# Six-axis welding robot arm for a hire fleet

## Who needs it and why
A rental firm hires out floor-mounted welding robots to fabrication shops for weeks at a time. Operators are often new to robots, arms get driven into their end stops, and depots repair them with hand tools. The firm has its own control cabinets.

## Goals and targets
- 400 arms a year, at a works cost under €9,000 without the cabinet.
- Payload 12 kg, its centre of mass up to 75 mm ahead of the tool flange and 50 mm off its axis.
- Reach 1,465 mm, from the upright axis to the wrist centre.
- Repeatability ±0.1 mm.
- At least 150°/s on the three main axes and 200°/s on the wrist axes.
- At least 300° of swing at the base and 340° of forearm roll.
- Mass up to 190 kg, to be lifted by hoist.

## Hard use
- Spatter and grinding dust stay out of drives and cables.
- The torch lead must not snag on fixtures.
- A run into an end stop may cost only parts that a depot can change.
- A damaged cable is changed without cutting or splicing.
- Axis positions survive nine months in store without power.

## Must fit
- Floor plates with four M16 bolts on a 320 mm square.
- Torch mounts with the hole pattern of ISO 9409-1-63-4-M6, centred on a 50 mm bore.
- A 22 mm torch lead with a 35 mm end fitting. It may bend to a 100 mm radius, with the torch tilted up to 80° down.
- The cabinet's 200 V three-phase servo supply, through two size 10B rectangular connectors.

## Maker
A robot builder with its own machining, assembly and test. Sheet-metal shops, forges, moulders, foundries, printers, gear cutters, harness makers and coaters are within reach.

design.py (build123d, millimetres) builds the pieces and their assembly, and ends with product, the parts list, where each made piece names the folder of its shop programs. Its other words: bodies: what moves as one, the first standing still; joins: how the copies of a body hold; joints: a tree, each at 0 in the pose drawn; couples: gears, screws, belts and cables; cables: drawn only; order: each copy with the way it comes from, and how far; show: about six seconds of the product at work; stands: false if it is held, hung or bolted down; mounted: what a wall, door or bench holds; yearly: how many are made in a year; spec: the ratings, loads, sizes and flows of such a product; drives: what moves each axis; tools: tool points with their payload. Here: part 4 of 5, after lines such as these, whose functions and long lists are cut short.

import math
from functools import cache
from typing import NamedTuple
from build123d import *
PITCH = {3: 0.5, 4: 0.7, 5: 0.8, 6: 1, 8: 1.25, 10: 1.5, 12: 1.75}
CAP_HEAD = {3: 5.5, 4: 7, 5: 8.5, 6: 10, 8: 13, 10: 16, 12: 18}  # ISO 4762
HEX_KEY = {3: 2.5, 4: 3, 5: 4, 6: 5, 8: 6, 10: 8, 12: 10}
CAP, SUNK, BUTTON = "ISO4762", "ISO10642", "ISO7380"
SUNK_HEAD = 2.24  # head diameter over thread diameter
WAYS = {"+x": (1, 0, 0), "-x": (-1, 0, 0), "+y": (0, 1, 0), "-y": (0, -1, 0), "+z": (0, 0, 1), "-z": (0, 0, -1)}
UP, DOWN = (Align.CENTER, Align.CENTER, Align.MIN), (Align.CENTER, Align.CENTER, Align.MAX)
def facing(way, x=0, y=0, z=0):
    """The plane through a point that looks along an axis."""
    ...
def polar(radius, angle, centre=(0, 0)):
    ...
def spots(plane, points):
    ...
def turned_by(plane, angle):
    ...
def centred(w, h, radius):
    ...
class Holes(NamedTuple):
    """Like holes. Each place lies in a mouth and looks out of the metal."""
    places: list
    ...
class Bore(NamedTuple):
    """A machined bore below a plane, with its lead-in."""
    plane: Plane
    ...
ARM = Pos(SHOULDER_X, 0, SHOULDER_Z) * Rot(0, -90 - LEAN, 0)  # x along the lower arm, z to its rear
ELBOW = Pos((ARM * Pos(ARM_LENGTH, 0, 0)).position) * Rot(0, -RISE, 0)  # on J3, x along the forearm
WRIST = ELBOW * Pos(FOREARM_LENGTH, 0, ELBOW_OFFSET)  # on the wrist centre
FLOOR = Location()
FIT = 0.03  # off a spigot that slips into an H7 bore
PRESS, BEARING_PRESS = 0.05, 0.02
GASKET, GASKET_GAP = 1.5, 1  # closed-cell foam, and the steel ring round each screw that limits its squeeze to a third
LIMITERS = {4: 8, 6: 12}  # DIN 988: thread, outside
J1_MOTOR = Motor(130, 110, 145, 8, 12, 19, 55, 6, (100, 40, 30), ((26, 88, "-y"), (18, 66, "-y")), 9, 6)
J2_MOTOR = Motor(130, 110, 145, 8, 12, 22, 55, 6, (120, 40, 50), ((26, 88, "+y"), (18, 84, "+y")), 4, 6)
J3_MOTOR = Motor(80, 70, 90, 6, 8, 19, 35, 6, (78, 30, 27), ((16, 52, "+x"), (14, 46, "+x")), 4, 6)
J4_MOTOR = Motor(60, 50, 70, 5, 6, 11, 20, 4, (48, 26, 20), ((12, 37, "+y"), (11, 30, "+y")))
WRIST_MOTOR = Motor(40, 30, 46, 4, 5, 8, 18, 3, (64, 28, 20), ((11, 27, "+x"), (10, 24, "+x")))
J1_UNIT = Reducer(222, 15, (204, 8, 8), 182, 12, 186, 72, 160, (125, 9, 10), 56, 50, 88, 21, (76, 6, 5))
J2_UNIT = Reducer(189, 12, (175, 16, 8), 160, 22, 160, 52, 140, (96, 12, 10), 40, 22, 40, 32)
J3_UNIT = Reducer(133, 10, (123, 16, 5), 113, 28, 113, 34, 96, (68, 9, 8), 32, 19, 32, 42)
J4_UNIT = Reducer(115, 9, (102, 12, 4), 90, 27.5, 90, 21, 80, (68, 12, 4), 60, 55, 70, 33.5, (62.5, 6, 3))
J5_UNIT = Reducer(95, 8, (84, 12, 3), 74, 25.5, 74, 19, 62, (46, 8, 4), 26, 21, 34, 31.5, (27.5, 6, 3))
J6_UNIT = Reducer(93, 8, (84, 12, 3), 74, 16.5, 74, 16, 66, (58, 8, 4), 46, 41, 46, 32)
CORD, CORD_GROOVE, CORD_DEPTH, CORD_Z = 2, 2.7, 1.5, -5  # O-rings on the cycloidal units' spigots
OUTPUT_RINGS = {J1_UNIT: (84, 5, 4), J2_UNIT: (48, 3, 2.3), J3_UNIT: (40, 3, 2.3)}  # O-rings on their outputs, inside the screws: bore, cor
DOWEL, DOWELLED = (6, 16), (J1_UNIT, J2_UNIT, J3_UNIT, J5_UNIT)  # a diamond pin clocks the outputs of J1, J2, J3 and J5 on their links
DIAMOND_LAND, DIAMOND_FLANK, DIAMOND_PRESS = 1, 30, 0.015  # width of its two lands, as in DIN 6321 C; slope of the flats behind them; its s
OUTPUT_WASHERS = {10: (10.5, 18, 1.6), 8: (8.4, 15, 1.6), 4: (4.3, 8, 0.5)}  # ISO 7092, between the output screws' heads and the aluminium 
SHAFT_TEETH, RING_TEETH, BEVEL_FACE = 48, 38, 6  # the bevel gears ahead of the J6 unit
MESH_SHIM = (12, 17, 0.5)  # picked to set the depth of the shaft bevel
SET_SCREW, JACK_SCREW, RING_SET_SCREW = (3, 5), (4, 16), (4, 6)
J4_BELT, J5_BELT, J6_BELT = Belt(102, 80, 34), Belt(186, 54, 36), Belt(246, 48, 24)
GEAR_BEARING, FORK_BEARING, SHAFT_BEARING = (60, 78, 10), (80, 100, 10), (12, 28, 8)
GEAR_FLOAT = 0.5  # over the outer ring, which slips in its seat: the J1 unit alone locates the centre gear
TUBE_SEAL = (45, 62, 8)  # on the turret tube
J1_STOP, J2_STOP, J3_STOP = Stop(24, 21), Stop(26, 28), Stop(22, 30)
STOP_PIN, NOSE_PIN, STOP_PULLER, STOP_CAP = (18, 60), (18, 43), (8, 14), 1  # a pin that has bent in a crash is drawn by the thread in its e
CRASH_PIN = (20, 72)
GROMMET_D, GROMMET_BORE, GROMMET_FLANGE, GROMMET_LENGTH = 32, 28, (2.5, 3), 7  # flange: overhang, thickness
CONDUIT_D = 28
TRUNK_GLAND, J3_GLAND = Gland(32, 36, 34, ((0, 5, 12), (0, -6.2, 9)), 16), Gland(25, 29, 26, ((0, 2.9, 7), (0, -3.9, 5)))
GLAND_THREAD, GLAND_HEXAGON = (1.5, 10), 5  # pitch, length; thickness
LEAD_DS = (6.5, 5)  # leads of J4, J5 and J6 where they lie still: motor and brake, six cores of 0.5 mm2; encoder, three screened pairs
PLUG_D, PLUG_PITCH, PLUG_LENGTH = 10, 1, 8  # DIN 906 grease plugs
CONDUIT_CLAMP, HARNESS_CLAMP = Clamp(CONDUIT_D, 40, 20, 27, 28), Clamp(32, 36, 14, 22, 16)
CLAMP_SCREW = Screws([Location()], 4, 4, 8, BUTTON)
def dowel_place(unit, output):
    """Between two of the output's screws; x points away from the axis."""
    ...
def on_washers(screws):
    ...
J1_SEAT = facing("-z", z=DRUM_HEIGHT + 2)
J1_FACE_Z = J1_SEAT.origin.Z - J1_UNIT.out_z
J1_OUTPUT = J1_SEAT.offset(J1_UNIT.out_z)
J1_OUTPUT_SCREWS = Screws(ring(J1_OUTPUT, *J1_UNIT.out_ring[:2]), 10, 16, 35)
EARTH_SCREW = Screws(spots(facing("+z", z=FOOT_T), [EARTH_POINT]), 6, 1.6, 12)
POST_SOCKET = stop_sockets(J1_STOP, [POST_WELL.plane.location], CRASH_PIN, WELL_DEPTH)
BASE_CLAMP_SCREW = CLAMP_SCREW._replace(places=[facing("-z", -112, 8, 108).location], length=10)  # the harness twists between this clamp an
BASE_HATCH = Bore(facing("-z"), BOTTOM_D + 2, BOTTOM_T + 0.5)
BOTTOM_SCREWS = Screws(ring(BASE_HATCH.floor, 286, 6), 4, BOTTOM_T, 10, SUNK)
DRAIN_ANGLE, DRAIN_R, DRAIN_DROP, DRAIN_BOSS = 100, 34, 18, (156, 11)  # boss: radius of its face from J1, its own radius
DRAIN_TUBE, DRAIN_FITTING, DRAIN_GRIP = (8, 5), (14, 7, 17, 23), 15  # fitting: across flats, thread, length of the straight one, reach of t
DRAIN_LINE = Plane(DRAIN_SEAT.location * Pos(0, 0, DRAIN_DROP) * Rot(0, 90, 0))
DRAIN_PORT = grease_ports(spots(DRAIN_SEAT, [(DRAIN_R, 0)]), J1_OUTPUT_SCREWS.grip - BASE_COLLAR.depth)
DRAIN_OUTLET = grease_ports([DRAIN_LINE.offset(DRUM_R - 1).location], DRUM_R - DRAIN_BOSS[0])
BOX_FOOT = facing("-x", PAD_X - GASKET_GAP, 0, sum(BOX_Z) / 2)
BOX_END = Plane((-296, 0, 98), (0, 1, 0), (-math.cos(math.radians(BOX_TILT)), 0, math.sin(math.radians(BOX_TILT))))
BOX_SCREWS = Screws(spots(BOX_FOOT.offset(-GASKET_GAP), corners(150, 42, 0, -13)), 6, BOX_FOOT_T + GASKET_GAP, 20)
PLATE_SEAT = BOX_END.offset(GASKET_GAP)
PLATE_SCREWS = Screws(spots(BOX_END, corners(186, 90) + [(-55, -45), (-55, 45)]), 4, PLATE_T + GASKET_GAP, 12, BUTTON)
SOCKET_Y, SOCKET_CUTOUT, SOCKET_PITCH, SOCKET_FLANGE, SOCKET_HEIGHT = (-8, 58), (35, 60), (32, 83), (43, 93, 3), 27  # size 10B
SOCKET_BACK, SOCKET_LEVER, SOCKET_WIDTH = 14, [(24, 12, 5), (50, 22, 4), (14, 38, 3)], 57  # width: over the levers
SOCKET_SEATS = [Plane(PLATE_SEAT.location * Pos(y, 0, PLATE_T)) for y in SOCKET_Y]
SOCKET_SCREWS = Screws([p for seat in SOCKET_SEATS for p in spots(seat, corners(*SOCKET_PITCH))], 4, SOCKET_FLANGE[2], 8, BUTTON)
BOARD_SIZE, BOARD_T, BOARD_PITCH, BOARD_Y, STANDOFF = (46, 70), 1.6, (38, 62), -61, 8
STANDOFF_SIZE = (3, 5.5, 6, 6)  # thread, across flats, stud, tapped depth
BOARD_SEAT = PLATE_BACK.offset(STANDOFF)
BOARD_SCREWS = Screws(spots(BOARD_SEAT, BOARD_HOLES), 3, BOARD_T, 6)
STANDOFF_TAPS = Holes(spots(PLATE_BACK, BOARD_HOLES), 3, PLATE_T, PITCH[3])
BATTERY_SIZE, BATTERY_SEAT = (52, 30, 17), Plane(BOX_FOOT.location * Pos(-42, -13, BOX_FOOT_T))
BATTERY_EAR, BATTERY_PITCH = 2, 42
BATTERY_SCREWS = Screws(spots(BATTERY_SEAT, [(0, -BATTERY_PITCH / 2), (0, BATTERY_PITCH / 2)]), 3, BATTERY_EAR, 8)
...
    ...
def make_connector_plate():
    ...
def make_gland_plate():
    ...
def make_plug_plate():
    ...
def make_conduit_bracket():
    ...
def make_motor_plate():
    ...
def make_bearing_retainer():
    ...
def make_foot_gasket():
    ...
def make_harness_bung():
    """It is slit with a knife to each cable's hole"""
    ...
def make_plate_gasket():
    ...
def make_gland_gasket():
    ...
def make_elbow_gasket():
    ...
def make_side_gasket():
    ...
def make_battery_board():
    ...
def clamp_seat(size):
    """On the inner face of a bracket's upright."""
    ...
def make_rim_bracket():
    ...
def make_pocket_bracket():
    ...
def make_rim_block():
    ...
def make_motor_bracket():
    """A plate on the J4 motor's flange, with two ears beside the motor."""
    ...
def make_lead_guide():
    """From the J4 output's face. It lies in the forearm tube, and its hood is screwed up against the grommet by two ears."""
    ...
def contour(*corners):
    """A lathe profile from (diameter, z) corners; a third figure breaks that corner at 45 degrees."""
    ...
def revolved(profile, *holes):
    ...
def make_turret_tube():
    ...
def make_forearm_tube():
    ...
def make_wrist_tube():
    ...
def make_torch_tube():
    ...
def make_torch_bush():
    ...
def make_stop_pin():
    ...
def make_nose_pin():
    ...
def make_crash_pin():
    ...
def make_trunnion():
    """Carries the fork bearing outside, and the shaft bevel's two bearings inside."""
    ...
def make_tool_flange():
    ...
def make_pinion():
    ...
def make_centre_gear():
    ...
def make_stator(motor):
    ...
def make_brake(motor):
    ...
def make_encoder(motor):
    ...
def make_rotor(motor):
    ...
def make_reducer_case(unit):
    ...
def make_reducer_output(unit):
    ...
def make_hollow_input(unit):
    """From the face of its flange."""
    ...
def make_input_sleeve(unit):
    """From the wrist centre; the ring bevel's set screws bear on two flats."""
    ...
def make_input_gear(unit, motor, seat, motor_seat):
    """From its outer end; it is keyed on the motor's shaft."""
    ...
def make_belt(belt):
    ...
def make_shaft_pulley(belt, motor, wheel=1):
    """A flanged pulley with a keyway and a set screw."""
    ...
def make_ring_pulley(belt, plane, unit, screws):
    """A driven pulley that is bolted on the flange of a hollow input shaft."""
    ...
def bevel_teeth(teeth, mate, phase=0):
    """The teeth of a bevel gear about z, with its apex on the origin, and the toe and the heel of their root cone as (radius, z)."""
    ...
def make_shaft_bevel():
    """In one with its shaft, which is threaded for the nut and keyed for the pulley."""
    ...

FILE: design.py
RING_TAPS = Holes([RING_AXIS.location.inverse() * seat.offset(RING_SET_SCREW[1] + RING_FLAT).location for seat in RING_SCREW_SEATS], RING_SET_SCREW[0], RING_SET_SCREW[1] + RING_FLAT, PITCH[RING_SET_SCREW[0]])


def make_ring_bevel():
    """Its hub slips over the J6 unit's input, up to a shoulder."""
    teeth, toe, heel = bevel_teeth(RING_TEETH, SHAFT_TEETH, 180 / RING_TEETH)
    hub, end = RING_HUB[0], RING_SEAT + RING_HUB[1]
    with BuildPart() as gear:
        add(turned([(J6_UNIT.bore / 2, toe[1]), toe, heel, *contour((hub, RING_SEAT + 1), (hub, end, 0.5), (J6_UNIT.end_d, end, 0.5), (J6_UNIT.end_d, RING_SEAT), (J6_UNIT.bore, RING_SEAT))]))
        add(teeth)
        machine(RING_TAPS)
    return gear.part


# ---------------------------------------------------------------- bought: small parts


def key_socket(z, key, depth):
    return hexagon(key, z, z - depth)


@cache
def make_screw(kind, d, length):
    tip = [(0, -length), (0.38 * d, -length), (d / 2, 0.12 * d - length)]
    with BuildPart() as screw:
        if kind == CAP:
            add(turned([*tip, (d / 2, 0), (CAP_HEAD[d] / 2, 0), (CAP_HEAD[d] / 2, 0.9 * d), (CAP_HEAD[d] / 2 - 0.1 * d, d), (0, d)]))
            add(key_socket(d, HEX_KEY[d], 0.55 * d), mode=Mode.SUBTRACT)
        elif kind == SUNK:
            add(turned([*tip, (d / 2, (1 - SUNK_HEAD) * d / 2), (SUNK_HEAD * d / 2, 0), (0, 0)]))
            add(key_socket(0, 0.5 * d + 0.5, 0.42 * d), mode=Mode.SUBTRACT)
        elif kind == BUTTON:
            add(turned([*tip, (d / 2, 0), (0.95 * d, 0), (0.95 * d, 0.08 * d), (0.82 * d, 0.27 * d), (0.42 * d, 0.55 * d), (0, 0.55 * d)]))
            add(key_socket(0.55 * d, 0.5 * d + 0.5, 0.35 * d), mode=Mode.SUBTRACT)
        else:
            add(turned([*tip, (d / 2, 0), (0, 0)]))
            add(key_socket(0, d / 2, 0.4 * length), mode=Mode.SUBTRACT)
    return screw.part


@cache
def make_ring(bore, outside, height, edge=0):
    """Washers, shims, collars and sleeves."""
    return revolved(sleeve(bore, outside, 0, height, edge))


def make_stop_sleeve(stop, pin=STOP_PIN):
    """From the pin's outer end; it is stretched over the pin."""
    d, end = pin[0], STOP_CAP + 0.5 - stop.length
    return revolved(contour((d - 0.2, end), (stop.d, end, 0.5), (stop.d, STOP_CAP, 0.8), (STOP_PULLER[0], STOP_CAP), (STOP_PULLER[0], 0), (d - 0.2, 0)))


@cache
def make_diamond_pin():
    """Its shank is pressed into the link. The head's lands lie along the bolt circle, so it clocks the output and leaves 0.09 each way toward the spigot, which alone centres it."""
    d, half = DOWEL[0], DOWEL[1] / 2
    land = math.sqrt((d - FIT) ** 2 - DIAMOND_LAND ** 2) / 2
    across = DIAMOND_LAND / 2 + land * math.tan(math.radians(DIAMOND_FLANK))
    tip = across / math.tan(math.radians(DIAMOND_FLANK))
    with BuildPart() as pin:
        add(turned(contour((0, -half), (d - FIT, -half, 0.8), (d - FIT, 0), (d + DIAMOND_PRESS, 0), (d + DIAMOND_PRESS, half, 0.6), (0, half))))
        with BuildSketch():
            Circle(d)
            Polygon((across, 0), (0, tip), (-across, 0), (0, -tip), align=None, mode=Mode.SUBTRACT)
        extrude(amount=-half, mode=Mode.SUBTRACT)
    return pin.part


def make_cup_plug():
    d, height, wall = CUP_PLUG
    return revolved(contour((d + PRESS - 2 * wall, 0), (d + PRESS, 0), (d + PRESS, -height, 0.4), (0, -height), (0, wall - height), (d + PRESS - 2 * wall, wall - height)))


def make_mesh_shim():
    return make_ring(MESH_SHIM[0] + 0.1, *MESH_SHIM[1:])


def make_shaft_nut():
    thread, _, flats, height = SHAFT_NUT
    with BuildPart() as nut:
        add(hexagon(flats, 0, height))
        add(turned(sleeve(thread, flats + 3, 0, height, 1.5)), mode=Mode.INTERSECT)
    return nut.part


def make_limiter(d):
    return make_ring(d + 0.1, LIMITERS[d], GASKET_GAP)


def make_bearing_ring(size, outer):
    bore, outside, width = size
    race, ridge = bore + 0.32 * (outside - bore) + 0.1 * outer, width / 5
    track = [(race, width), (race, width / 2 + ridge), (race + 2 * ridge, width / 2), (race, width / 2 - ridge), (race, 0)]
    return revolved(contour(*track, *((outside, z, 0.3) if outer else (bore, z) for z in (0, width))))


def make_o_ring(bore, cord=CORD):
    with BuildPart() as seal:
        Torus((bore + cord) / 2, cord / 2)
    return seal.part


def make_tube_seal():
    shaft, outside, width = TUBE_SEAL
    return revolved(contour((shaft + 3, 0), (outside, 0), (outside, width, 0.5), (outside - 4, width), (outside - 4, 2), (shaft + 5, 2), (shaft + 5, width - 1), (shaft + 2, width - 1), (shaft, width - 2.5), (shaft + 3, 2)))


def hexagon(flats, z0, z1):
    return Solid.extrude(Face(Wire.make_polygon([(*polar(flats / math.sqrt(3), 60 * k), z0) for k in range(6)])), (0, 0, z1 - z0))


@cache
def make_gland(size):
    """On its seat, with the thread below."""
    with BuildPart() as gland:
        add(turned(contour((0, -GLAND_THREAD[1]), (size.thread, -GLAND_THREAD[1], 1), (size.thread, 0), (size.flats - 1, 0), (size.flats - 1, size.length, 2), (0, size.length))))
        add(hexagon(size.flats, 0, GLAND_HEXAGON))
        add(hexagon(size.flats, GLAND_HEXAGON + 3, size.length / 2 + GLAND_HEXAGON))
        machine(*(Holes([Pos(x, y, size.length)], d, size.length + GLAND_THREAD[1]) for x, y, d in size.leads))
        if size.conduit:
            machine(Bore(Plane.XY.offset(size.length), CONDUIT_D, size.conduit))
    return gland.part


def make_drain_fitting(elbow):
    """A push-in fitting on its seat, with the thread below. The elbow's mouth looks along x."""
    (tube, passage), (flats, thread, length, reach) = DRAIN_TUBE, DRAIN_FITTING
    mouth = facing("+x", reach, 0, DRAIN_DROP) if elbow else Plane.XY.offset(length)
    with BuildPart() as fitting:
        add(turned(contour((0, -thread), (PLUG_D, -thread, 0.6), (PLUG_D, 0), (flats - 1, 0), (flats - 1, DRAIN_DROP + 6 if elbow else length, 1), (0, DRAIN_DROP + 6 if elbow else length))))
        add(hexagon(flats, 0, 6))
        if elbow:
            add(turned(sleeve(0, flats - 2, -reach, 0, 0.5), mouth))
        machine(Bore(mouth, tube, DRAIN_GRIP, 0), Bore(mouth, passage, reach if elbow else length, 0), Bore(facing("-z", z=-thread), passage, thread + DRAIN_DROP, 0))
    return fitting.part


DRAIN_ENDS = (DRAIN_R + DRAIN_FITTING[3] - DRAIN_GRIP, DRAIN_BOSS[0] - DRAIN_FITTING[2] + DRAIN_GRIP)


def make_drain_tube():
    return make_ring(*DRAIN_TUBE[::-1], DRAIN_ENDS[1] - DRAIN_ENDS[0])


def make_grommet(hole, bore=0):
    """A push-in plug, or with a bore a sleeve that lines the hole."""
    rim, lip = GROMMET_FLANGE
    edge = (1,) if bore else ()
    return revolved(contour((bore, -GROMMET_LENGTH), (hole + 0.3, -GROMMET_LENGTH, 1), (hole + 0.3, 0), (hole + 2 * rim, 0), (hole + 2 * rim, lip, 0.8), (bore, lip, *edge)))


def ribbon_angle(across):
    """Where a lead lies in the guide's gap."""
    return 90 + math.degrees(across / GUIDE_R)


def make_cable_tie(leads=RIBBON):
    """Round the guide's tail, and over the leads that lie open there."""
    width, thickness = TIE
    bundle = [(0, 0, TIE_SEAT / 2), *((*polar(GUIDE_R, ribbon_angle(across)), LEAD_DS[0] / 2) for across, _ in leads)]
    with BuildPart() as tie:
        with BuildSketch():
            add(shape(bundle, -thickness))
            with Locations((0, -TIE_SEAT / 2)):
                Rectangle(6, 4, align=(Align.CENTER, Align.MAX))
            add(shape(bundle), mode=Mode.SUBTRACT)
        extrude(amount=width)
    return tie.part


def make_clamp(size):
    """A ring with a hinged, latched strap on a foot; the ring's axis is x."""
    centre, knuckle = Plane.YZ.shift_origin((0, 0, size.height)), 0.35 * size.width
    with BuildPart() as clamp:
        with BuildSketch(centre):
            RegularPolygon(size.outside / 2, 8, major_radius=False, rotation=22.5)
            with Locations((0, -size.height)):
                Rectangle(size.foot, size.height, align=(Align.CENTER, Align.MIN))
        extrude(amount=size.width / 2, both=True)
        with BuildSketch(centre):
            with Locations((-size.outside / 2, 0)):
                Circle(knuckle / 2)  # hinge
            with Locations((size.outside / 2, 2)):
                RectangleRounded(knuckle, 12, 1.5)  # latch
        extrude(amount=size.width / 3, both=True)
        with Locations(centre):
            Cylinder(size.bore / 2, size.width, mode=Mode.SUBTRACT)
        well = size.height + size.outside - CLAMP_SCREW.grip
        machine(CLAMP_SCREW.holes(well)._replace(bore=(8.5, well)))
    return clamp.part


@cache
def make_socket():
    """Bulkhead housing with its contact insert and two latch levers."""
    width, length, thickness = SOCKET_FLANGE
    with BuildPart() as socket:
        extrude(shape(centred(width, length, 4)), thickness)
        extrude(shape(centred(width, length - 20, 5)), SOCKET_HEIGHT)
        extrude(shape(centred(width - 6, length - 26, 2), 0, Plane.XY.offset(SOCKET_HEIGHT)), -8, mode=Mode.SUBTRACT)
        extrude(shape(centred(SOCKET_CUTOUT[0] - 2, SOCKET_CUTOUT[1] - 2, 2)), -SOCKET_BACK)
        with GridLocations(7, 7, 4, 8):
            with Locations((0, 0, SOCKET_HEIGHT - 8)):
                Hole(1.2, 6)
        for side in (-1, 1):
            lever = [(side * y, z, r) for y, z, r in SOCKET_LEVER][::side]
            for x in (-SOCKET_WIDTH / 2, SOCKET_WIDTH / 2 - 2):
                extrude(shape(lever, 0, Plane.YZ.offset(x)), 2, dir=(1, 0, 0))
            for y, z, _ in SOCKET_LEVER[:2]:  # pivot, grip
                add(turned(sleeve(0, 7, 1 - SOCKET_WIDTH / 2, SOCKET_WIDTH / 2 - 1), facing("+x", 0, side * y, z)))
        machine(seated(SOCKET_SCREWS._replace(places=SOCKET_SCREWS.places[:4]), SOCKET_SEATS[0]))
    return socket.part


def eared(size, ear, screws):
    """A moulded case with two fixing ears."""
    with BuildPart() as case:
        extrude(shape(centred(*size[:2], 3)), size[2])
        fillet(case.edges().group_by(Axis.Z)[-1], 1.5)
        extrude(shape([(x, y, 4) for x, y in screws.points(Plane.XY)]), ear)
        machine(screws.holes())
    return case.part


def make_battery():
    return eared(BATTERY_SIZE, BATTERY_EAR, BATTERY_SCREWS.seen_from(BATTERY_SEAT))


def make_ribbon_clamp():
    """A hinged block whose rubber jaws shut on the ribbon."""
    with BuildPart() as clamp:
        add(eared(RIBBON_CLAMP, RIBBON_EAR, RIBBON_SCREWS.seen_from(RIBBON_SEAT)))
        with Locations((0, 0, RIBBON_LIFT)):
            Box(math.ceil(RIBBON_WIDTH), RIBBON_CLAMP[1], RIBBON_T - RIBBON_GRIP, mode=Mode.SUBTRACT)
    return clamp.part


def make_slide_tape():
    """As it lies on the wall of the barrel."""
    with BuildPart() as tape:
        with BuildSketch(Plane.XZ):
            with Locations((BARREL_WALL_R, 0)):
                Rectangle(*SLIDE_TAPE[::-1], align=(Align.MAX, Align.CENTER))
        revolve(axis=Axis.Z, revolution_arc=TAPE_ANGLES[1] - TAPE_ANGLES[0])
    return tape.part


def connector_mouth(size, play=0):
    """One corner is rounded off as a key."""
    (*key, r), *others = centred(*(side - 2 * CONNECTOR_WALL - 2 * play for side in size), 0.3)
    return shape([(key[0] - 2, key[1] + 2, r + 2), *others])


def barbs(half, rise):
    """A ramp on each end of a housing, which catches half from its middle and runs out rise further on."""
    root, tip = half - 0.3, half + CONNECTOR_BARB
    return [Solid.extrude(Face(Wire.make_polygon([(-1.5, side * root, 0), (-1.5, side * tip, 0), (-1.5, side * root, rise)])), (3, 0, 0)) for side in (-1, 1)]


@cache
def make_elbow_socket(size):
    """Snaps into its window from behind, up to two ears."""
    (width, length), (back, mouth, _) = size, CONNECTOR_ENDS
    with BuildPart() as socket:
        extrude(shape(centred(width, length, 0.6), 0, Plane.XY.offset(back)), mouth - back)
        Box(width - 2, length + 3, 1.5, align=DOWN)
        with Locations((0, 0, PLUG_PLATE_T + CONNECTOR_PLAY)):
            add(barbs(length / 2 + CONNECTOR_PLAY, 4))
        extrude(connector_mouth(size), mouth, dir=(0, 0, 1), mode=Mode.SUBTRACT)
        with Locations((0, 0, mouth - 2)):
            Box(3.4, length, 4.2, align=DOWN, mode=Mode.SUBTRACT)  # for the plug's latches
    return socket.part


@cache
def make_elbow_plug(size):
    (width, length), (_, mouth, back) = size, CONNECTOR_ENDS
    with BuildPart() as plug:
        extrude(shape(centred(width, length, 0.6), 0, Plane.XY.offset(mouth)), back - mouth)
        extrude(Pos(0, 0, mouth) * connector_mouth(size, CONNECTOR_PLAY), mouth - 1, dir=(0, 0, -1))
        with Locations((0, 0, mouth - 2 - CONNECTOR_PLAY)):
            add(barbs(length / 2 - CONNECTOR_WALL, -4))
    return plug.part


@cache
def make_standoff(length=STANDOFF):
    m, flats, stud, depth = STANDOFF_SIZE
    undercut = 1.5 * PITCH[m]
    with BuildPart() as standoff:
        Cylinder(0.59 * flats, length, align=UP)
        chamfer(standoff.edges().filter_by(GeomType.CIRCLE), 0.08 * flats)
        with BuildSketch():
            RegularPolygon(flats / 2, 6, major_radius=False, rotation=30)
        extrude(amount=length, mode=Mode.INTERSECT)
        with Locations((0, 0, length)):
            Cylinder(m / 2, depth, align=DOWN, mode=Mode.SUBTRACT)
        Cylinder(m / 2 - 0.65 * PITCH[m], undercut, align=DOWN)
        with Locations((0, 0, -undercut)):
            Cylinder(m / 2, stud - undercut, align=DOWN)
        chamfer(standoff.edges().group_by(Axis.Z)[0], 0.6 * PITCH[m])
    return standoff.part


# ---------------------------------------------------------------- where things sit


def at(frame, plane, lift=0):
    return frame * plane.location * Pos(0, 0, lift)


def input_end(seat, unit):
    return at(FLOOR, seat, -unit.end_z) * Rot(180, 0, 0)


def keyed_like(seat, mate):
    """The seat, turned so that a key lies as it does in the mating piece."""
    return Plane(seat.origin, mate.x_dir, seat.z_dir)


SQUEEZE = (GASKET_GAP - GASKET) / 2
CLAMP_PLACES = [at(frame, seat) * clamp_seat(size).location * Rot(0, 0, tilt) for frame, seat, size, tilt in zip((FLOOR, ARM, ARM), (RIM_BRACKET_SEAT, *POCKET_BRACKET_SEATS), (RIM_BRACKET, POCKET_BRACKET, POCKET_BRACKET), CLAMP_TILTS)]
J4_PULLEY, J5_PULLEY, J6_PULLEY = (at(frame, plane) * Pos(belt.centres, 0, 0) for frame, plane, belt in ((ELBOW, J4_BELT_PLANE, J4_BELT), (WRIST, J5_BELT_PLANE, J5_BELT), (WRIST, J6_BELT_PLANE, J6_BELT)))
SET_SCREW_PLACES = [place * facing("+y", y=(motor.shaft - FIT) / 2 + SET_SCREW[1]).location for place, motor in ((J4_PULLEY, J4_MOTOR), (J5_PULLEY, WRIST_MOTOR), (J6_PULLEY, WRIST_MOTOR), (at(WRIST, J6_BELT_PLANE), WRIST_MOTOR))]
J3_GLAND_PLACE, ELBOW_GLAND = (at(ELBOW, GLAND_SEAT, GASKET_GAP + GLAND_T) * Pos(x, 0, 0) for x in GLAND_XS)
TRUNK_GLANDS = [*(ARM * p for p in ARM_PORTS.places), ELBOW_GLAND]
STOP_ENDS = [frame * p * Pos(0, 0, STOP_PIN[1] - sockets.depth) for frame, sockets in ((FLOOR, J2_SOCKETS), (ELBOW, J3_SOCKETS)) for p in sockets.places]
CRASH_PIN_END = POST_SOCKET.places[0] * Pos(0, 0, CRASH_PIN[1] - POST_SOCKET.depth)
CONNECTOR_PLACES = [ELBOW * p for p in spots(PLUG_SEAT, PLUG_POINTS)]
RING_SCREW_PLACES = [at(WRIST, seat, RING_SET_SCREW[1]) for seat in RING_SCREW_SEATS]
SHIM_PLACES = [at(WRIST, SHAFT_BEARING_SEATS[0], -MESH_SHIM[2]), at(WRIST, SHAFT_BEARING_SEATS[1], SHAFT_BEARING[2])]  # the second is the nut's washer
OUTPUT_FACES = {J1_UNIT: at(FLOOR, J1_OUTPUT), J2_UNIT: at(ARM, J2_OUTPUT), J3_UNIT: at(ARM, J3_OUTPUT), J5_UNIT: at(WRIST, J5_OUTPUT)}
PLUG_PLACES = [frame * p * Pos(0, 0, -sunk) for frame, ports, sunk in ((FLOOR, J1_PORTS, 1.5), (FLOOR, J2_PORTS, 0), (ELBOW, J3_PORTS, 0), *((WRIST, port, 2) for port in WRIST_PORTS), (FLOOR, DRAIN_OUTLET, 1.5),
                                                                       *((ARM, drain, 0) for drain in ARM_DRAINS)) for p in ports.places]
LIMITER_PLACES = [frame * p for frame, pattern in ((FLOOR, PLATE_SCREWS), (ELBOW, GLAND_SCREWS), (ELBOW, ELBOW_COVER_SCREWS), (WRIST, NEAR_COVER_SCREWS), (WRIST, FAR_COVER_SCREWS)) for p in pattern.places]

# Every screw is set with threadlocker; the motor flanges that hold grease, the J6 unit, the trunnion, the tool flange, the caps and the cup plugs close on liquid sealant. Neither is drawn
# name: body, frame, pattern
SCREWS = {
    "J1 output screw": ("base", FLOOR, J1_OUTPUT_SCREWS),
    "Bottom screw": ("base", FLOOR, BOTTOM_SCREWS),
    "Earth screw": ("base", FLOOR, EARTH_SCREW),
    "Box screw": ("base", FLOOR, BOX_SCREWS),
    "Plate screw": ("base", FLOOR, PLATE_SCREWS),
    "Socket screw": ("base", FLOOR, SOCKET_SCREWS),
    "Board screw": ("base", FLOOR, BOARD_SCREWS),
    "Battery screw": ("base", FLOOR, BATTERY_SCREWS),
    "Bond screw": ("base", FLOOR, BOND_SCREW),
    "Base clamp screw": ("base", FLOOR, BASE_CLAMP_SCREW),
    "Neck clamp screw": ("turret", FLOOR, NECK_CLAMP_SCREW),
    "Conduit bracket screw": ("turret", FLOOR, LOOP_BRACKET_SCREWS),
    "Loop clamp screw": ("turret", FLOOR, LOOP_CLAMP_SCREWS),
    "J1 case screw": ("turret", FLOOR, J1_CASE_SCREWS),
    "J1 motor screw": ("turret", FLOOR, J1_MOTOR_SCREWS),
    "Gear screw": ("J1 input", FLOOR, GEAR_SCREWS),
    "Pinion screw": ("J1 rotor", FLOOR, PINION_SCREW),
    "Rim block screw": ("turret", FLOOR, RIM_BLOCK_SCREWS),
    "Rim bracket screw": ("turret", FLOOR, RIM_BRACKET_SCREWS),
    "Rim clamp screw": ("turret", FLOOR, CLAMP_SCREW._replace(places=CLAMP_PLACES[:1])),
    "J2 case screw": ("turret", FLOOR, J2_CASE_SCREWS),
    "J2 motor screw": ("turret", FLOOR, J2_MOTOR_SCREWS),
    "J2 input screw": ("J2 rotor", FLOOR, J2_INPUT_SCREW),
    "J2 output screw": ("lower arm", ARM, on_washers(J2_OUTPUT_SCREWS)),
    "J3 output screw": ("lower arm", ARM, on_washers(J3_OUTPUT_SCREWS)),
    "Hub screw": ("lower arm", ARM, HUB_SCREWS[0]._replace(places=HUB_SCREWS[0].places + HUB_SCREWS[1].places)),
    "Pocket bracket screw": ("lower arm", ARM, POCKET_BRACKET_SCREWS),
    "Pocket clamp screw": ("lower arm", FLOOR, CLAMP_SCREW._replace(places=CLAMP_PLACES[1:])),
    "J3 case screw": ("elbow", ELBOW, J3_CASE_SCREWS),
    "J3 motor screw": ("elbow", ELBOW, J3_MOTOR_SCREWS),
    "J3 input screw": ("J3 rotor", ELBOW, J3_INPUT_SCREW),
    "J4 case screw": ("elbow", ELBOW, J4_CASE_SCREWS),
    "J4 motor screw": ("elbow", ELBOW, J4_MOTOR_SCREWS),
    "J4 bracket screw": ("elbow", ELBOW, J4_BRACKET_SCREWS),
    "J4 pulley screw": ("J4 input", ELBOW, J4_PULLEY_SCREWS),
    "Plug plate screw": ("elbow", ELBOW, PLUG_SCREWS),
    "Ribbon clamp screw": ("elbow", ELBOW, RIBBON_SCREWS),
    "Bush screw": ("elbow", ELBOW, BUSH_SCREWS),
    "Gland screw": ("elbow", ELBOW, GLAND_SCREWS),
    "Elbow cover screw": ("elbow", ELBOW, ELBOW_COVER_SCREWS),
    "J4 output screw": ("forearm", WRIST, J4_OUTPUT_SCREWS),
    "Guide screw": ("forearm", WRIST, GUIDE_SCREWS),
    "J5 case screw": ("forearm", WRIST, J5_CASE_SCREWS),
    "J5 pulley screw": ("J5 input", WRIST, J5_PULLEY_SCREWS),
    "J5 motor screw": ("forearm", WRIST, J5_MOTOR_SCREWS),
    "J6 motor screw": ("forearm", WRIST, J6_MOTOR_SCREWS),
    "J5 plate screw": ("forearm", WRIST, J5_PLATE_SCREWS),
    "J6 plate screw": ("forearm", WRIST, J6_PLATE_SCREWS),
    "Retainer screw": ("forearm", WRIST, RETAINER_SCREWS),
    "Near cover screw": ("forearm", WRIST, NEAR_COVER_SCREWS),
    "Far cover screw": ("forearm", WRIST, FAR_COVER_SCREWS),

    "Near cap screw": ("forearm", WRIST, NEAR_CAP_SCREWS),
    "Far cap screw": ("forearm", WRIST, FAR_CAP_SCREWS),
    "J5 output screw": ("wrist", WRIST, on_washers(J5_OUTPUT_SCREWS)),
    "Trunnion screw": ("wrist", WRIST, TRUNNION_SCREWS),
    "J6 case screw": ("wrist", WRIST, J6_CASE_SCREWS),
    "Flange screw": ("flange", WRIST, FLANGE_SCREWS),
}


def output_ring(unit):
    bore, cord, depth = OUTPUT_RINGS[unit]
    return OUTPUT_FACES[unit] * Pos(0, 0, depth / 2) * make_o_ring(bore, cord)


def screws(name):
    _, frame, pattern = SCREWS[name]
    return [frame * head * make_screw(pattern.kind, pattern.d, pattern.length) for head in pattern.heads()]


if __name__ == "__main__":
    clamp, pocket_bracket, side_gasket, wrist_cap, motor_plate = make_clamp(CONDUIT_CLAMP), make_pocket_bracket(), make_side_gasket(), make_wrist_cap(), make_motor_plate()
    wrist_motors = [at(WRIST, seat) for seat in (J5_MOTOR_SEAT, J6_MOTOR_SEAT)]
    assembly = Compound(children=[
        FLOOR * make_base(),  # Base-1
        at(FLOOR, BASE_HATCH.floor) * make_bottom_plate(),  # Bottom plate-1
        Pos(0, 0, J1_FACE_Z) * make_turret_tube(),  # Turret tube-1
        EARTH_SCREW.places[0] * make_ring(6.4, 12, 1.6),  # Earth washer-1
        *[place * make_stop_pin() for place in STOP_ENDS],  # Stop pin
        CRASH_PIN_END * make_crash_pin(),  # Crash pin-1
        CRASH_PIN_END * make_stop_sleeve(J1_STOP, CRASH_PIN),  # J1 stop sleeve-1
        DRAIN_PORT.places[0] * make_drain_fitting(True),  # Drain elbow-1
        at(FLOOR, DRAIN_LINE, DRAIN_BOSS[0]) * Rot(180, 0, 0) * make_drain_fitting(False),  # Drain fitting-1
        at(FLOOR, DRAIN_LINE, DRAIN_ENDS[0]) * make_drain_tube(),  # Drain tube-1
        *[face * dowel_place(unit, Plane.XY) * make_diamond_pin() for unit, face in OUTPUT_FACES.items()],  # Diamond pin
        *[place * make_limiter(BOX_SCREWS.d) for place in BOX_SCREWS.places],  # Box limiter
        BOND_SCREW.places[0] * make_ring(5.3, 10, BOND_SCREW.grip),  # Bond washer-1
        at(FLOOR, BOX_FOOT, SQUEEZE - GASKET_GAP) * make_foot_gasket(),  # Foot gasket-1
        FLOOR * make_connector_box(),  # Connector box-1
        at(FLOOR, BOX_FOOT) * make_harness_bung(),  # Harness bung-1
        at(FLOOR, BOX_END, SQUEEZE) * make_plate_gasket(),  # Plate gasket-1
        at(FLOOR, PLATE_SEAT) * make_connector_plate(),  # Connector plate-1
        at(FLOOR, SOCKET_SEATS[0]) * make_socket(),  # Power socket-1
        at(FLOOR, SOCKET_SEATS[1]) * make_socket(),  # Signal socket-1
        *[place * make_standoff() for place in STANDOFF_TAPS.places],  # Standoff
        at(FLOOR, BOARD_SEAT) * make_battery_board(),  # Battery board-1
        at(FLOOR, BATTERY_SEAT) * make_battery(),  # Battery-1
        FLOOR * make_turret(),  # Turret-1
        at(FLOOR, J1_CASE) * make_reducer_case(J1_UNIT),  # J1 reducer case-1
        OUTPUT_FACES[J1_UNIT] * make_reducer_output(J1_UNIT),  # J1 reducer output-1
        at(FLOOR, GEAR_SEAT) * make_hollow_input(J1_UNIT),  # J1 reducer input-1
        at(FLOOR, J1_SEAT, CORD_Z) * make_o_ring(J1_UNIT.body - 2 * CORD_DEPTH),  # J1 O-ring-1
        output_ring(J1_UNIT),  # J1 output O-ring-1
        at(FLOOR, GEAR_SEAT) * make_centre_gear(),  # Centre gear-1
        at(FLOOR, TURRET_BEARING.floor, GEAR_FLOAT) * make_bearing_ring(GEAR_BEARING, False),  # Gear bearing inner ring-1
        at(FLOOR, TURRET_BEARING.floor, GEAR_FLOAT) * make_bearing_ring(GEAR_BEARING, True),  # Gear bearing outer ring-1
        at(FLOOR, TURRET_SEAL.floor) * make_tube_seal(),  # Tube seal-1
        at(FLOOR, J1_MOTOR_SEAT) * make_stator(J1_MOTOR),  # J1 stator-1
        at(FLOOR, J1_MOTOR_SEAT) * make_brake(J1_MOTOR),  # J1 brake-1
        at(FLOOR, J1_MOTOR_SEAT) * make_encoder(J1_MOTOR),  # J1 encoder-1
        at(FLOOR, keyed_like(J1_MOTOR_SEAT, PINION_SEAT)) * make_rotor(J1_MOTOR),  # J1 rotor-1
        at(FLOOR, PINION_SEAT) * make_pinion(),  # Pinion-1
        PINION_SCREW.places[0] * make_ring(6.6, *PINION_WASHER),  # Pinion washer-1
        NOSE_SOCKET.places[0] * Pos(0, 0, NOSE_PIN[1] - NOSE_SOCKET.depth) * make_nose_pin(),  # Nose pin-1
        at(FLOOR, RIM_BLOCK_SEAT) * make_rim_block(),  # Rim block-1
        at(FLOOR, RIM_BRACKET_SEAT) * make_rim_bracket(),  # Rim bracket-1
        at(FLOOR, LOOP_BRACKET_SEAT) * make_conduit_bracket(),  # Conduit bracket-1
        at(FLOOR, J2_SEAT) * make_reducer_case(J2_UNIT),  # J2 reducer case-1
        OUTPUT_FACES[J2_UNIT] * make_reducer_output(J2_UNIT),  # J2 reducer output-1
        input_end(keyed_like(J2_SEAT, J2_MOTOR_SEAT), J2_UNIT) * make_input_gear(J2_UNIT, J2_MOTOR, J2_SEAT, J2_MOTOR_SEAT),  # J2 reducer input-1
        at(FLOOR, J2_SEAT, CORD_Z) * make_o_ring(J2_UNIT.body - 2 * CORD_DEPTH),  # J2 O-ring-1
        output_ring(J2_UNIT),  # J2 output O-ring-1
        at(FLOOR, J2_MOTOR_SEAT) * make_stator(J2_MOTOR),  # J2 stator-1
        at(FLOOR, J2_MOTOR_SEAT) * make_brake(J2_MOTOR),  # J2 brake-1
        at(FLOOR, J2_MOTOR_SEAT) * make_encoder(J2_MOTOR),  # J2 encoder-1
        at(FLOOR, J2_MOTOR_SEAT) * make_rotor(J2_MOTOR),  # J2 rotor-1
        *[place * make_stop_sleeve(J2_STOP) for place in STOP_ENDS[:2]],  # J2 stop sleeve
        ARM * make_lower_arm(),  # Lower arm-1
        *[ARM * place * make_ring(*OUTPUT_WASHERS[J2_OUTPUT_SCREWS.d]) for place in J2_OUTPUT_SCREWS.heads()],  # J2 output washer
        *[ARM * place * make_ring(*OUTPUT_WASHERS[J3_OUTPUT_SCREWS.d]) for place in J3_OUTPUT_SCREWS.heads()],  # J3 output washer
        at(ARM, ARM_SCREW_WELLS[0].plane) * make_shoulder_hub_cover(),  # Shoulder hub cover-1
        at(ARM, ARM_SCREW_WELLS[1].plane) * make_elbow_hub_cover(),  # Elbow hub cover-1
        *[at(ARM, seat) * pocket_bracket for seat in POCKET_BRACKET_SEATS],  # Pocket bracket
        *[place * clamp for place in CLAMP_PLACES + LOOP_CLAMP_SCREWS.places],  # Conduit clamp
        ELBOW * make_elbow_housing(),  # Elbow housing-1
        at(ELBOW, J3_SEAT) * make_reducer_case(J3_UNIT),  # J3 reducer case-1
        OUTPUT_FACES[J3_UNIT] * make_reducer_output(J3_UNIT),  # J3 reducer output-1
        ELBOW * input_end(J3_SEAT, J3_UNIT) * make_input_gear(J3_UNIT, J3_MOTOR, J3_SEAT, J3_MOTOR_SEAT),  # J3 reducer input-1
        at(ELBOW, J3_SEAT, CORD_Z) * make_o_ring(J3_UNIT.body - 2 * CORD_DEPTH),  # J3 O-ring-1
        output_ring(J3_UNIT),  # J3 output O-ring-1
        at(ELBOW, J3_MOTOR_SEAT) * make_stator(J3_MOTOR),  # J3 stator-1
        at(ELBOW, J3_MOTOR_SEAT) * make_brake(J3_MOTOR),  # J3 brake-1
        at(ELBOW, J3_MOTOR_SEAT) * make_encoder(J3_MOTOR),  # J3 encoder-1
        at(ELBOW, J3_MOTOR_SEAT) * make_rotor(J3_MOTOR),  # J3 rotor-1
        *[place * make_stop_sleeve(J3_STOP) for place in STOP_ENDS[2:]],  # J3 stop sleeve
        at(ELBOW, J4_SEAT) * make_reducer_case(J4_UNIT),  # J4 reducer case-1
        at(WRIST, J4_OUTPUT) * make_reducer_output(J4_UNIT),  # J4 reducer output-1
        ELBOW * input_end(keyed_like(J4_SEAT, J4_BELT_PLANE), J4_UNIT) * make_hollow_input(J4_UNIT),  # J4 reducer input-1
        at(ELBOW, J4_BELT_PLANE) * make_ring_pulley(J4_BELT, J4_BELT_PLANE, J4_UNIT, J4_PULLEY_SCREWS),  # J4 driven pulley-1
        at(ELBOW, J4_BELT_PLANE) * make_belt(J4_BELT),  # J4 belt-1
        J4_PULLEY * make_shaft_pulley(J4_BELT, J4_MOTOR),  # J4 motor pulley-1
        at(ELBOW, J4_MOTOR_CASE) * make_stator(J4_MOTOR),  # J4 stator-1
        at(ELBOW, J4_MOTOR_CASE) * make_brake(J4_MOTOR),  # J4 brake-1
        at(ELBOW, J4_MOTOR_CASE) * make_encoder(J4_MOTOR),  # J4 encoder-1
        at(ELBOW, keyed_like(J4_MOTOR_SEAT, J4_BELT_PLANE)) * make_rotor(J4_MOTOR),  # J4 rotor-1
        at(ELBOW, J4_MOTOR_SEAT) * make_motor_bracket(),  # Motor bracket-1
        *[ELBOW * place * Pos(0, 0, JACK_SCREW[1]) * make_screw("set", *JACK_SCREW) for place in JACK_PLACES],  # Jack screw
        *[ELBOW * place * make_standoff(PLUG_STANDOFF) for place in PILLAR_TAPS.places],  # Plug standoff
        at(ELBOW, PLUG_SEAT) * make_plug_plate(),  # Plug plate-1
        *[CONNECTOR_PLACES[k] * make_elbow_socket(MOTOR_CONNECTOR) for k in CONNECTOR_POINTS[MOTOR_CONNECTOR]],  # Elbow socket
        *[CONNECTOR_PLACES[k] * make_elbow_plug(MOTOR_CONNECTOR) for k in CONNECTOR_POINTS[MOTOR_CONNECTOR]],  # Elbow plug
        *[CONNECTOR_PLACES[k] * make_elbow_socket(ENCODER_CONNECTOR) for k in CONNECTOR_POINTS[ENCODER_CONNECTOR]],  # Encoder socket
        *[CONNECTOR_PLACES[k] * make_elbow_plug(ENCODER_CONNECTOR) for k in CONNECTOR_POINTS[ENCODER_CONNECTOR]],  # Encoder plug
        at(ELBOW, GLAND_SEAT, SQUEEZE) * make_gland_gasket(),  # Gland gasket-1
        at(ELBOW, GLAND_SEAT, GASKET_GAP) * make_gland_plate(),  # Gland plate-1
        at(ELBOW, BARREL_AXIS, TORCH_TUBE_ENDS[0]) * make_torch_tube(),  # Torch tube-1
        at(ELBOW, TORCH_PORT.plane) * make_torch_bush(),  # Torch bush-1
        at(ELBOW, FEEDER_PAD.plane) * make_grommet(TORCH_TUBE_ID),  # Blanking plug-1
        at(ELBOW, RIBBON_SEAT) * make_ribbon_clamp(),  # Ribbon clamp-1
        at(ELBOW, turned_by(BARREL_AXIS, TAPE_ANGLES[0]), RIBBON_X) * make_slide_tape(),  # Slide tape-1
        at(ELBOW, ELBOW_SIDE_FACE.plane, SQUEEZE) * make_elbow_gasket(),  # Elbow gasket-1
        ELBOW * make_elbow_cover(),  # Elbow cover-1
        WRIST * make_forearm(),  # Forearm-1
        at(WRIST, J4_OUTPUT) * make_forearm_tube(),  # Forearm tube-1
        at(WRIST, J4_OUTPUT) * make_lead_guide(),  # Lead guide-1
        at(WRIST, J4_OUTPUT, TIE_Z + TIE_PLAY) * make_cable_tie(),  # Cable tie-1
        *[at(WRIST, J4_OUTPUT, z) * make_cable_tie(()) for z in REEL_TIE_ZS],  # Reel tie
        at(WRIST, J5_SEAT) * make_reducer_case(J5_UNIT),  # J5 reducer case-1
        OUTPUT_FACES[J5_UNIT] * make_reducer_output(J5_UNIT),  # J5 reducer output-1
        WRIST * input_end(keyed_like(J5_SEAT, J5_BELT_PLANE), J5_UNIT) * make_hollow_input(J5_UNIT),  # J5 reducer input-1
        at(WRIST, J5_BELT_PLANE) * make_ring_pulley(J5_BELT, J5_BELT_PLANE, J5_UNIT, J5_PULLEY_SCREWS),  # J5 driven pulley-1
        at(WRIST, J5_BELT_PLANE) * make_belt(J5_BELT),  # J5 belt-1
        J5_PULLEY * make_shaft_pulley(J5_BELT, WRIST_MOTOR),  # J5 motor pulley-1
        *[place * make_stator(WRIST_MOTOR) for place in wrist_motors],  # Wrist stator
        *[place * make_brake(WRIST_MOTOR) for place in wrist_motors],  # Wrist brake
        *[place * make_encoder(WRIST_MOTOR) for place in wrist_motors],  # Wrist encoder
        at(WRIST, keyed_like(J5_MOTOR_SEAT, J5_BELT_PLANE)) * make_rotor(WRIST_MOTOR),  # Wrist rotor-1
        at(WRIST, keyed_like(J6_MOTOR_SEAT, J6_BELT_PLANE)) * make_rotor(WRIST_MOTOR),  # Wrist rotor-2
        *[place * motor_plate for place in wrist_motors],  # Motor plate
        J6_PULLEY * make_shaft_pulley(J6_BELT, WRIST_MOTOR),  # J6 motor pulley-1
        at(WRIST, J6_BELT_PLANE) * make_belt(J6_BELT),  # J6 belt-1
        at(WRIST, J6_BELT_PLANE) * make_shaft_pulley(J6_BELT, WRIST_MOTOR, 0),  # J6 driven pulley-1
        at(WRIST, FORK_BEARING_BORE.floor, FORK_FLOAT) * make_bearing_ring(FORK_BEARING, False),  # Fork bearing inner ring-1
        at(WRIST, FORK_BEARING_BORE.floor, FORK_FLOAT) * make_bearing_ring(FORK_BEARING, True),  # Fork bearing outer ring-1
        at(WRIST, FORK_BEARING_BORE.plane) * make_bearing_retainer(),  # Bearing retainer-1
        *[at(WRIST, facing("-y", y=y), SQUEEZE) * side_gasket for y in (-FOREARM_HALF, FOREARM_HALF + GASKET_GAP)],  # Side gasket
        WRIST * make_near_cover(),  # Near cover-1
        WRIST * make_far_cover(),  # Far cover-1
        *[at(WRIST, seat) * wrist_cap for seat in (CAP_SEAT.floor, FAR_CAP_SEAT)],  # Wrist cap
        WRIST * make_wrist_body(),  # Wrist body-1
        *[WRIST * place * make_ring(*OUTPUT_WASHERS[J5_OUTPUT_SCREWS.d]) for place in J5_OUTPUT_SCREWS.heads()],  # J5 output washer
        *[WRIST * place * make_cup_plug() for place in WRIST_ACCESS.places],  # Cup plug
        at(WRIST, WRIST_TUBE_PORT.plane) * make_wrist_tube(),  # Wrist tube-1
        at(WRIST, WRIST_NEAR_FACE.plane) * make_trunnion(),  # Trunnion-1
        at(WRIST, J6_SEAT) * make_reducer_case(J6_UNIT),  # J6 reducer case-1
        at(WRIST, turned_by(J6_OUTPUT, 180 / J6_UNIT.out_ring[1])) * make_reducer_output(J6_UNIT),  # J6 reducer output-1
        at(WRIST, RING_AXIS) * make_input_sleeve(J6_UNIT),  # J6 reducer input-1
        at(WRIST, RING_AXIS) * make_ring_bevel(),  # Ring bevel gear-1
        *[place * make_screw("set", *RING_SET_SCREW) for place in RING_SCREW_PLACES],  # Ring set screw
        at(WRIST, J6_BELT_PLANE, -J6_BELT_Y) * make_shaft_bevel(),  # Shaft bevel gear-1
        *[place * make_mesh_shim() for place in SHIM_PLACES],  # Bevel shim
        *[at(WRIST, seat) * make_bearing_ring(SHAFT_BEARING, False) for seat in SHAFT_BEARING_SEATS],  # Shaft bearing inner ring
        *[at(WRIST, seat) * make_bearing_ring(SHAFT_BEARING, True) for seat in SHAFT_BEARING_SEATS],  # Shaft bearing outer ring
        at(WRIST, SHAFT_BEARING_SEATS[0], SHAFT_BEARING[2]) * make_ring(*SHAFT_SPACER),  # Shaft spacer-1
        SHIM_PLACES[1] * Pos(0, 0, MESH_SHIM[2]) * make_shaft_nut(),  # Shaft nut-1
        at(WRIST, J6_OUTPUT) * make_tool_flange(),  # Tool flange-1
        at(WRIST, J6_OUTPUT, TOOL_GROOVE[2] + TOOL_GROOVE[1] / 2) * make_o_ring(*TOOL_CORD),  # Flange O-ring-1
        *[place * make_gland(TRUNK_GLAND) for place in TRUNK_GLANDS],  # Trunk gland
        J3_GLAND_PLACE * make_gland(J3_GLAND),  # J3 gland-1
        at(WRIST, LEAD_SEAT) * make_grommet(GROMMET_D, GROMMET_BORE),  # Lead grommet-1
        *[screw.places[0] * make_clamp(HARNESS_CLAMP) for screw in (BASE_CLAMP_SCREW, NECK_CLAMP_SCREW)],  # Harness clamp
        *[place * make_limiter(4) for place in LIMITER_PLACES],  # Limiter
        *[place * make_screw("plug", PLUG_D, PLUG_LENGTH) for place in PLUG_PLACES],  # Grease plug
        *[place * make_screw("set", *SET_SCREW) for place in SET_SCREW_PLACES],  # Set screw
        *screws("J1 output screw"),  # J1 output screw
        *screws("Bottom screw"),  # Bottom screw
        *screws("Earth screw"),  # Earth screw
        *screws("Box screw"),  # Box screw
        *screws("Plate screw"),  # Plate screw
        *screws("Socket screw"),  # Socket screw
        *screws("Board screw"),  # Board screw
        *screws("Battery screw"),  # Battery screw
        *screws("Bond screw"),  # Bond screw
        *screws("Base clamp screw"),  # Base clamp screw
        *screws("Neck clamp screw"),  # Neck clamp screw
        *screws("Conduit bracket screw"),  # Conduit bracket screw
        *screws("Loop clamp screw"),  # Loop clamp screw
        *screws("J1 case screw"),  # J1 case screw
        *screws("J1 motor screw"),  # J1 motor screw
        *screws("Gear screw"),  # Gear screw
        *screws("Pinion screw"),  # Pinion screw
        *screws("Rim block screw"),  # Rim block screw
        *screws("Rim bracket screw"),  # Rim bracket screw
        *screws("Rim clamp screw"),  # Rim clamp screw
        *screws("J2 case screw"),  # J2 case screw

        *screws("J2 motor screw"),  # J2 motor screw
        *screws("J2 input screw"),  # J2 input screw
        *screws("J2 output screw"),  # J2 output screw
        *screws("J3 output screw"),  # J3 output screw
        *screws("Hub screw"),  # Hub screw
        *screws("Pocket bracket screw"),  # Pocket bracket screw
        *screws("Pocket clamp screw"),  # Pocket clamp screw
        *screws("J3 case screw"),  # J3 case screw
        *screws("J3 motor screw"),  # J3 motor screw
        *screws("J3 input screw"),  # J3 input screw
        *screws("J4 case screw"),  # J4 case screw
        *screws("J4 motor screw"),  # J4 motor screw
        *screws("J4 bracket screw"),  # J4 bracket screw
        *screws("J4 pulley screw"),  # J4 pulley screw
        *screws("Plug plate screw"),  # Plug plate screw
        *screws("Ribbon clamp screw"),  # Ribbon clamp screw
        *screws("Bush screw"),  # Bush screw
        *screws("Gland screw"),  # Gland screw
        *screws("Elbow cover screw"),  # Elbow cover screw
        *screws("J4 output screw"),  # J4 output screw
        *screws("Guide screw"),  # Guide screw
        *screws("J5 case screw"),  # J5 case screw
        *screws("J5 pulley screw"),  # J5 pulley screw
        *screws("J5 motor screw"),  # J5 motor screw
        *screws("J6 motor screw"),  # J6 motor screw
        *screws("J5 plate screw"),  # J5 plate screw
        *screws("J6 plate screw"),  # J6 plate screw
        *screws("Retainer screw"),  # Retainer screw
        *screws("Near cover screw"),  # Near cover screw
        *screws("Far cover screw"),  # Far cover screw
        *screws("Near cap screw"),  # Near cap screw
        *screws("Far cap screw"),  # Far cap screw
        *screws("J5 output screw"),  # J5 output screw
        *screws("Trunnion screw"),  # Trunnion screw
        *screws("J6 case screw"),  # J6 case screw
        *screws("Flange screw"),  # Flange screw
    ])

# ---------------------------------------------------------------- product

RED, BLACK = "#a8282e paint", "#2c2c2e paint"
IRON, DUCTILE, ALLOY, SHEET_ALLOY, STEEL, STRONG_STEEL = "cast iron", "ductile iron", "aluminium 6061-T6", "aluminium 5052-H32", "mild steel S235", "structural steel S355"
CAST_ALLOY = "aluminium A356"  # heat-treated to T6 at the foundry, before it is machined
MADE = {
    "Base": (IRON, BLACK), "Bottom plate": (STEEL, BLACK), "Connector box": (CAST_ALLOY, BLACK), "Connector plate": (SHEET_ALLOY, BLACK), "Battery board": ("FR4", "green plastic"),
    "Turret": (DUCTILE, RED), "Turret tube": ("steel C45", "steel"), "Centre gear": ("case-hardening steel 16MnCr5", "steel"), "Pinion": ("case-hardening steel 16MnCr5", "steel"),
    "Rim block": (ALLOY, RED), "Rim bracket": (STRONG_STEEL, BLACK), "Pocket bracket": (STRONG_STEEL, BLACK),
    "Lower arm": (CAST_ALLOY, RED), "Shoulder hub cover": (SHEET_ALLOY, RED), "Elbow hub cover": (SHEET_ALLOY, RED),
    "Elbow housing": (CAST_ALLOY, RED), "Elbow cover": (CAST_ALLOY, BLACK), "Gland plate": (SHEET_ALLOY, BLACK), "Motor bracket": (ALLOY, "aluminium"),
    "Forearm": (CAST_ALLOY, RED), "Forearm tube": (ALLOY, "#4a4a48 anodised aluminium"), "Near cover": (CAST_ALLOY, RED), "Far cover": (CAST_ALLOY, RED), "Wrist cap": (SHEET_ALLOY, BLACK),
    "Motor plate": (STEEL, "zinc steel"), "Bearing retainer": (STEEL, "zinc steel"),
    "Wrist body": (CAST_ALLOY, BLACK), "Wrist tube": (ALLOY, "#4a4a48 anodised aluminium"), "Trunnion": (ALLOY, "#2c2c2e anodised aluminium"), "Tool flange": ("steel C45", "blackened steel"),
    **{name + " gasket": ("foam", "black rubber") for name in ("Foot", "Plate", "Gland", "Elbow", "Side")},
    "Torch tube": (ALLOY, "#4a4a48 anodised aluminium"), "Torch bush": ("acetal (POM)", "black plastic"), "Lead guide": ("PA12", "#6e1a1e plastic"),
    "Stop pin": ("alloy steel 42CrMo4", "blackened steel"), "Nose pin": ("alloy steel 42CrMo4", "blackened steel"), "Harness bung": ("foam", "black rubber"),
    "Crash pin": (STRONG_STEEL, "blackened steel"), "Conduit bracket": (STRONG_STEEL, BLACK), "Plug plate": (STEEL, "zinc steel"),
}
MOTORS = {
    "J1": ("AC servo motor 1.5 kW, 200 V, 5.7 N m, to 4500 rpm, flange 130, oil seal, 24 V brake 9 N m, 17-bit absolute encoder", J1_MOTOR, 8000),
    "J2": ("AC servo motor 2.2 kW, 200 V, 8.4 N m, to 4500 rpm, flange 130, oil seal, 24 V brake 12 N m, 17-bit absolute encoder", J2_MOTOR, 10000),
    "J3": ("AC servo motor 750 W, 200 V, 2.4 N m, to 6000 rpm, flange 80, oil seal, 24 V brake 3.8 N m, 17-bit absolute encoder", J3_MOTOR, 3200),
    "J4": ("AC servo motor 200 W, 200 V, 0.64 N m, to 6000 rpm, flange 60, short shaft, 24 V brake 1.27 N m, 17-bit absolute encoder", J4_MOTOR, 1300),
    "Wrist": ("AC servo motor 150 W, 200 V, 0.48 N m, to 6700 rpm, flange 40, short shaft, 24 V brake 0.48 N m, 17-bit absolute encoder", WRIST_MOTOR, 780),
}
REDUCERS = {
    "J1": ("cycloidal reducer, hollow, size 50, 32.5 to 1, 490 N m", J1_UNIT, 14600),
    "J2": ("cycloidal reducer, size 80, 121 to 1, 784 N m", J2_UNIT, 9400),
    "J3": ("cycloidal reducer, size 25, 121 to 1, 245 N m", J3_UNIT, 3800),
    "J4": ("large-bore strain wave reducer with hollow input shaft, size 32, bore 55, ratio 50, 43 N m", J4_UNIT, 1800),
    "J5": ("strain wave reducer with hollow input shaft, size 20, ratio 80, 34 N m", J5_UNIT, 1380),
    "J6": ("large-bore strain wave reducer with hollow input shaft, size 25, bore 41, ratio 30, 15 N m", J6_UNIT, 900),
}
BELTS = {"J4": J4_BELT, "J5": J5_BELT, "J6": J6_BELT}


def xyz(point):
    return [round(v, 3) + 0 for v in Vector(point)]


def place_of(frame, *point):
    return xyz((frame * Pos(*point)).position)


def way_of(frame, way="+z"):
    return [round(v, 6) + 0 for v in (frame * Pos(WAYS.get(way, way))).position - frame.position]


def threads(holes, male=False):
    return [{"male": male, "d": holes.d, "pitch": holes.pitch, "from": place_of(p, 0, 0, 0), "to": place_of(p, 0, 0, -holes.depth)} for p in holes.places]


def screw_thread(d, pitch, length):
    return {"male": True, "d": d, "pitch": pitch, "from": [0, 0, 0], "to": [0, 0, -length]}


def bought(name, material, finish, grams, **more):
    return {"bought": name, "material": material, "finish": finish, "grams": round(grams, 1), **more}
